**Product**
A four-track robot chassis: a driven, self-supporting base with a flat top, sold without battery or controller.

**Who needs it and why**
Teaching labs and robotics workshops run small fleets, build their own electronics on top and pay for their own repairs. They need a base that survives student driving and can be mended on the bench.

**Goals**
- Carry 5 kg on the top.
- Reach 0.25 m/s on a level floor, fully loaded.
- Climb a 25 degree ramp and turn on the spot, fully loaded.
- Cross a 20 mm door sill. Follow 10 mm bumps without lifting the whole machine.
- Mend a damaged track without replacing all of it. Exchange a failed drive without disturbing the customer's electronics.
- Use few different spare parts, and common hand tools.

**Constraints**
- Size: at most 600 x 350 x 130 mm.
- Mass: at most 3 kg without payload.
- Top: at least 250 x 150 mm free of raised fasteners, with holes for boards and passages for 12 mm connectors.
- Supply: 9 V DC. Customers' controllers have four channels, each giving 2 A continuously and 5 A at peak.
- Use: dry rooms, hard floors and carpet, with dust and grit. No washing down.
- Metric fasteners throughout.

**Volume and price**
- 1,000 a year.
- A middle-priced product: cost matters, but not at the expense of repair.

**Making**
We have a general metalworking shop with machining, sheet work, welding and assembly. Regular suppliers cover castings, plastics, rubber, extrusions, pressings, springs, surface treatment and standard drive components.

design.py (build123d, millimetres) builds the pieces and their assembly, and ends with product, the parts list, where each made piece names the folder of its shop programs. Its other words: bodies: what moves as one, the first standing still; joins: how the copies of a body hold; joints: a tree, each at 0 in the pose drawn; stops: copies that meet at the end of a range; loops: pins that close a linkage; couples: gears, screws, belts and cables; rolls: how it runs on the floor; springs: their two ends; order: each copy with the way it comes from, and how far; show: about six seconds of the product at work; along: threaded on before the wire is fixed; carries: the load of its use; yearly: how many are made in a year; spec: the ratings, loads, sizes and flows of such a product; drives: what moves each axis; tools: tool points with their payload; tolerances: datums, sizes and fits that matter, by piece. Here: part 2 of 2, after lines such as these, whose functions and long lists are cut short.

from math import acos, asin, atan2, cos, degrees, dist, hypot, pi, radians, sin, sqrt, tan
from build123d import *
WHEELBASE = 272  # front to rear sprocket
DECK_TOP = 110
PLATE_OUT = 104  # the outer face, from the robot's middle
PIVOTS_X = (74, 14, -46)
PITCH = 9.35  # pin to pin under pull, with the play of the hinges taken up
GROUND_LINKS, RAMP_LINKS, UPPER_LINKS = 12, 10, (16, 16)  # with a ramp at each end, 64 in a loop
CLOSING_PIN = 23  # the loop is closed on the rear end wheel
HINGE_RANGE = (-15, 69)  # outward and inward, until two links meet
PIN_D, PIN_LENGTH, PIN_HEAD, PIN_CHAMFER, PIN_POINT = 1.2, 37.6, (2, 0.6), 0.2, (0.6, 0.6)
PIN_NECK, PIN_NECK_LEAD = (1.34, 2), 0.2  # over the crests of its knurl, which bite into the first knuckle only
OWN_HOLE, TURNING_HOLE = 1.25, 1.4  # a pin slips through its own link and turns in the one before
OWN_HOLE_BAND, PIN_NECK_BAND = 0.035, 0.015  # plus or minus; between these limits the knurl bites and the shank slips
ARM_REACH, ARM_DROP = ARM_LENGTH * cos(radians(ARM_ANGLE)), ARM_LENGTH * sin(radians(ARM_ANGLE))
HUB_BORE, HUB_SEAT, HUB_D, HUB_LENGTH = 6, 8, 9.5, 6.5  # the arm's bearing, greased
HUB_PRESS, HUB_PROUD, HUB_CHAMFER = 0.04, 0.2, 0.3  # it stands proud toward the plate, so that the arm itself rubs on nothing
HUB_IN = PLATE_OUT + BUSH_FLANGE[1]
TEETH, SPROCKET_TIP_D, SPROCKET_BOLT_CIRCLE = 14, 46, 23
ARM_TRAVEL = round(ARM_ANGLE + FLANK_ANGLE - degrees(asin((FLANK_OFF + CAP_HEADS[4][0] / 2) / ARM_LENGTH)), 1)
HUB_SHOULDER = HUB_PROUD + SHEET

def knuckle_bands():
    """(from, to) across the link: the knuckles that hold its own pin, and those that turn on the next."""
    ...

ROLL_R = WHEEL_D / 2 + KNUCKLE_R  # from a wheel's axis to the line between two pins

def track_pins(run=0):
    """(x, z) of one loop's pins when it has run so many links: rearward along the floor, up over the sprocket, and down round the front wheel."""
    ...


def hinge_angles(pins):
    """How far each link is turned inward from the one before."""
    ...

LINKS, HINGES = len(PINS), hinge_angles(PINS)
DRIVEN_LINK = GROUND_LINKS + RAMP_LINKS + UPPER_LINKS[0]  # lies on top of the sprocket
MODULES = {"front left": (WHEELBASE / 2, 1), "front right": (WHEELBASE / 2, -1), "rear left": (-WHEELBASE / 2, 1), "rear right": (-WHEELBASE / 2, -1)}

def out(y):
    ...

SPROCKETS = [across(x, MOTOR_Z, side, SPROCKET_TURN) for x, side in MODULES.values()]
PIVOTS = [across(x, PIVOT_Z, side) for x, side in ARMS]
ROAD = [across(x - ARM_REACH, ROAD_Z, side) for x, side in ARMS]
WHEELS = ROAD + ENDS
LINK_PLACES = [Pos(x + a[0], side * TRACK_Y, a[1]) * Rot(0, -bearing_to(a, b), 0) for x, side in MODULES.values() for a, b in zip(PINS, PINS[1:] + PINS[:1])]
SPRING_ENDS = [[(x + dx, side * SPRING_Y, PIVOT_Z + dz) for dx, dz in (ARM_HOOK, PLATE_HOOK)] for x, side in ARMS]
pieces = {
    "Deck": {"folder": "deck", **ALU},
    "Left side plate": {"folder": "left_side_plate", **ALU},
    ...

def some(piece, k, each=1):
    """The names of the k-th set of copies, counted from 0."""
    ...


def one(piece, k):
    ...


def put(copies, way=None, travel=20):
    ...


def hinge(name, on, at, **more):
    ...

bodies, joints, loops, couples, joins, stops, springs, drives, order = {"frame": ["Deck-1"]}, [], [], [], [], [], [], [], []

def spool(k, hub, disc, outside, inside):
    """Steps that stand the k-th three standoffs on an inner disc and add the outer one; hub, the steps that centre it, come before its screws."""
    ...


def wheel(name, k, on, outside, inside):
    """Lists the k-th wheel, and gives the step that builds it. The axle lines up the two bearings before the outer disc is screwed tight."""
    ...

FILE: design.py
for m, (module, (x, side)) in enumerate(MODULES.items()):
    outside, inside = (0, side, 0), (0, -side, 0)
    plate = one("Left side plate" if side > 0 else "Right side plate", m // 2)
    gearmotor = [one("Gearmotor", m), one("Gearmotor shaft", m)]
    steps = [put(plate), put(gearmotor, inside, 30), put(some("Motor screw", m, 2), outside)]

    for n, place in enumerate(("first", "middle", "last")):
        k, name, road_wheel = 3 * m + n, f"{module} {place} arm", f"{module} {place} road wheel"
        arm, hub, stop_pin = one("Swing arm", k), one("Arm hub", k), one("Stop pin", k)
        bodies[name] = [arm, hub, stop_pin, one("Road axle screw", k)]
        joins += [[hub, arm, "press"], [stop_pin, arm, "press"]]
        joints.append(hinge(name, "frame", PIVOTS[k] * out(HUB_IN + HUB_LENGTH / 2), range=[0, ARM_TRAVEL]))
        stops += [{"joint": name, "at": 0, "between": [stop_pin, plate]}, {"joint": name, "at": ARM_TRAVEL, "between": [one("Road axle screw", k), plate]}]
        springs.append({"copy": one("Spring", k), "from": [name, SPRING_ENDS[k][0]], "to": ["frame", SPRING_ENDS[k][1]]})
        steps += [
            {"group": name, "steps": [put(arm), put(hub, outside), put(stop_pin, outside), wheel(road_wheel, k, name, outside, inside), put("@" + road_wheel, outside),
                                      put(one("Road axle screw", k), inside)]},
            put(one("Pivot bush", k), outside), put("@" + name, outside, 60), put(one("Pivot shim", k), outside), put(one("Pivot screw", k), outside),
            put(one("Lock nut", k), inside), put(one("Spring", k), outside)]

    for n, place in enumerate(("front", "rear")):
        k, name = 2 * m + n, f"{module} {place} end wheel"
        steps += [wheel(name, len(ROAD) + k, "frame", outside, inside), put(one("Spacer washer", k), outside), put("@" + name, outside, 60), put(one("Large washer", k), inside), put(one("End axle screw", k), inside)]

    name, k = f"{module} sprocket", len(WHEELS) + m
    discs, set_screws = [one("Inner sprocket disc", m), one("Outer sprocket disc", m)], some("Set screw", m, 2)
    bodies[name] = [gearmotor[1], one("Coupling", m), one("Centre screw", m), *discs, *set_screws, *some("Standoff", k, 3), *some("Disc screw", k, 6)]
    joints.append(hinge(name, "frame", SPROCKETS[m] * out(PLATE_OUT)))
    joins.append([one("Coupling", m), discs[0], "press"])
    # The speed is the free one; at its rated torque the motor makes 600 degrees a second
    drives.append({"joint": name, "by": gearmotor, "rated": 0.29, "peak": 0.93, "speed": 900, "brake": False})
    steps += [
        {"group": name, "steps": [put(one("Coupling", m)), put(discs[0], outside, 30), *spool(k, [put(one("Centre screw", m), outside)], discs[1], outside, inside)]},
        put("@" + name, outside, 60), put(set_screws[0], SPROCKETS[m].y_axis.direction), put(set_screws[1], SPROCKETS[m].x_axis.direction)]

    links, pins, places = some("Track link", m, LINKS), some("Track pin", m, LINKS), LINK_PLACES[m * LINKS:(m + 1) * LINKS]
    joins.extend([pin, link, "press"] for pin, link in zip(pins, links))
    chain = [f"{module} link {n + 1}" for n in range(LINKS)]
    bodies.update({name: [link, pin] for name, link, pin in zip(chain, links, pins)})
    joints.append({"name": f"{module} track", "type": "slide", "on": "frame", "moves": chain[0], "at": list(places[0].position), "axis": [-1, 0, 0], "range": [0, round(GROUND_LINKS * PITCH, 1)]})
    joints += [hinge(chain[n], chain[n - 1], places[n], range=[round(end - HINGES[n], 1) for end in HINGE_RANGE], limp=True) for n in range(1, LINKS)]
    couples.append({"follows": f"{module} track", "drive": name, "ratio": TEETH * PITCH / 360, "between": [links[DRIVEN_LINK], discs[1]]})
    loops.append({"between": [chain[-1], chain[0]], "at": list(places[0].position), "axis": [0, 1, 0]})

    first, last = CLOSING_PIN, CLOSING_PIN - 1
    steps.append(put(links[first], places[first].z_axis.direction, 8))
    for n in range(first + 1 - LINKS, last):
        steps += [put(links[n], places[n].z_axis.direction, 8), put(pins[n], outside, 45)]
    swing = {"at": list(places[first].position), "axis": [0, 1, 0], "angle": HINGES[first]}  # the last link hooks under the first one's cleat
    swung = places[last] * Rot(0, HINGES[first], 0)
    steps += [{**put(links[last]), "turn": swing, "path": [list(-3.2 * swung.x_axis.direction), list(10 * swung.z_axis.direction)]}, put([pins[last], pins[first]], outside, 45)]

    above, below = (0, 0, 1), (0, 0, -1)
    order += [{"group": module, "steps": steps}, put("@" + module, below, 30), put(some("Deck screw", m, 2), above), put(some("Deck nut", m, 2), below, 8)]


BUMP_LENGTH, BUMP_LIFT = 50, 0.7 * ARM_TRAVEL
BUMPS = [x + PIVOTS_X[n] - ARM_REACH + (PIVOTS_X[0] - PIVOTS_X[1]) / 2 for x, n in ((WHEELBASE / 2, 0), (-WHEELBASE / 2, 1))]


def drive(run):
    """Joint values after the tracks have run so many links forward."""
    way, bends = run * PITCH, hinge_angles(track_pins(run))
    move = {"roll": way, **{name: degrees(way / ROLL_R) for name in bodies if name.endswith("wheel")}}
    for module in MODULES:
        move[f"{module} sprocket"] = run * 360 / TEETH
        move.update({f"{module} link {n + 1}": bends[n] - HINGES[n] for n in range(1, LINKS)})
    for name, at in zip([name for name in bodies if name.endswith("arm")], ROAD):
        move[name] = BUMP_LIFT * max(0, *(1 - (2 * (at.position.X + way - bump) / BUMP_LENGTH) ** 2 for bump in BUMPS))
    return {name: round(value, 3) + 0 for name, value in move.items()}


STEPS_A_LINK, STEP_SECONDS = 3, 0.08
forward = [drive(k / STEPS_A_LINK) for k in range(GROUND_LINKS * STEPS_A_LINK + 1)]
show = [{"move": move, "seconds": STEP_SECONDS, "steady": True} for move in forward[1:] + forward[-2::-1]]

# The press fits that alone hold a piece: a track pin's knurl in its link, and a hub in its arm
tolerances = {
    "Track link": {"features": [{"at": [0, sum(band) / 2, 0], "d": OWN_HOLE, "size": [-OWN_HOLE_BAND, OWN_HOLE_BAND]} for band in knuckle_bands()[0]]},
    "Track pin": {"features": [{"at": [PIN_NECK[0] / 2, 0, (PIN_LENGTH - PIN_NECK[1]) / 2], "size": [-PIN_NECK_BAND, PIN_NECK_BAND]}]},
    "Arm hub": {"features": [{"at": [(HUB_SEAT + HUB_PRESS) / 2, 0, HUB_SHOULDER / 2], "size": "js7"}]},
}

# Supply: the chassis is sold without battery, driver or leads. Each motor ends in its two solder tags and takes 9 V from one
# H-bridge of the buyer's controller, 1.2 A loaded and 4.5 A stalled; the leads reach it through the deck's three large holes.
product = {
    "name": "Four-track robot chassis", "yearly": 1000, "pieces": pieces, "bodies": bodies, "joints": joints, "loops": loops, "couples": couples, "joins": joins, "stops": stops,
    "springs": springs, "drives": drives, "order": [put("Deck-1"), *order], "show": show, "tolerances": tolerances,
    "rolls": {"along": [1, 0, 0], "wheels": []},  # it runs on its tracks, and steers by driving its sides at different speeds
    "tools": [{"on": "Deck-1", "at": [0, 0, DECK_TOP], "payload_kg": 5}],
    "carries": [{"on": ["Deck-1"], "newtons": 49}],
    "spec": {"size": [540, 304, 114], "grams": 2400, "volts": 9},
}
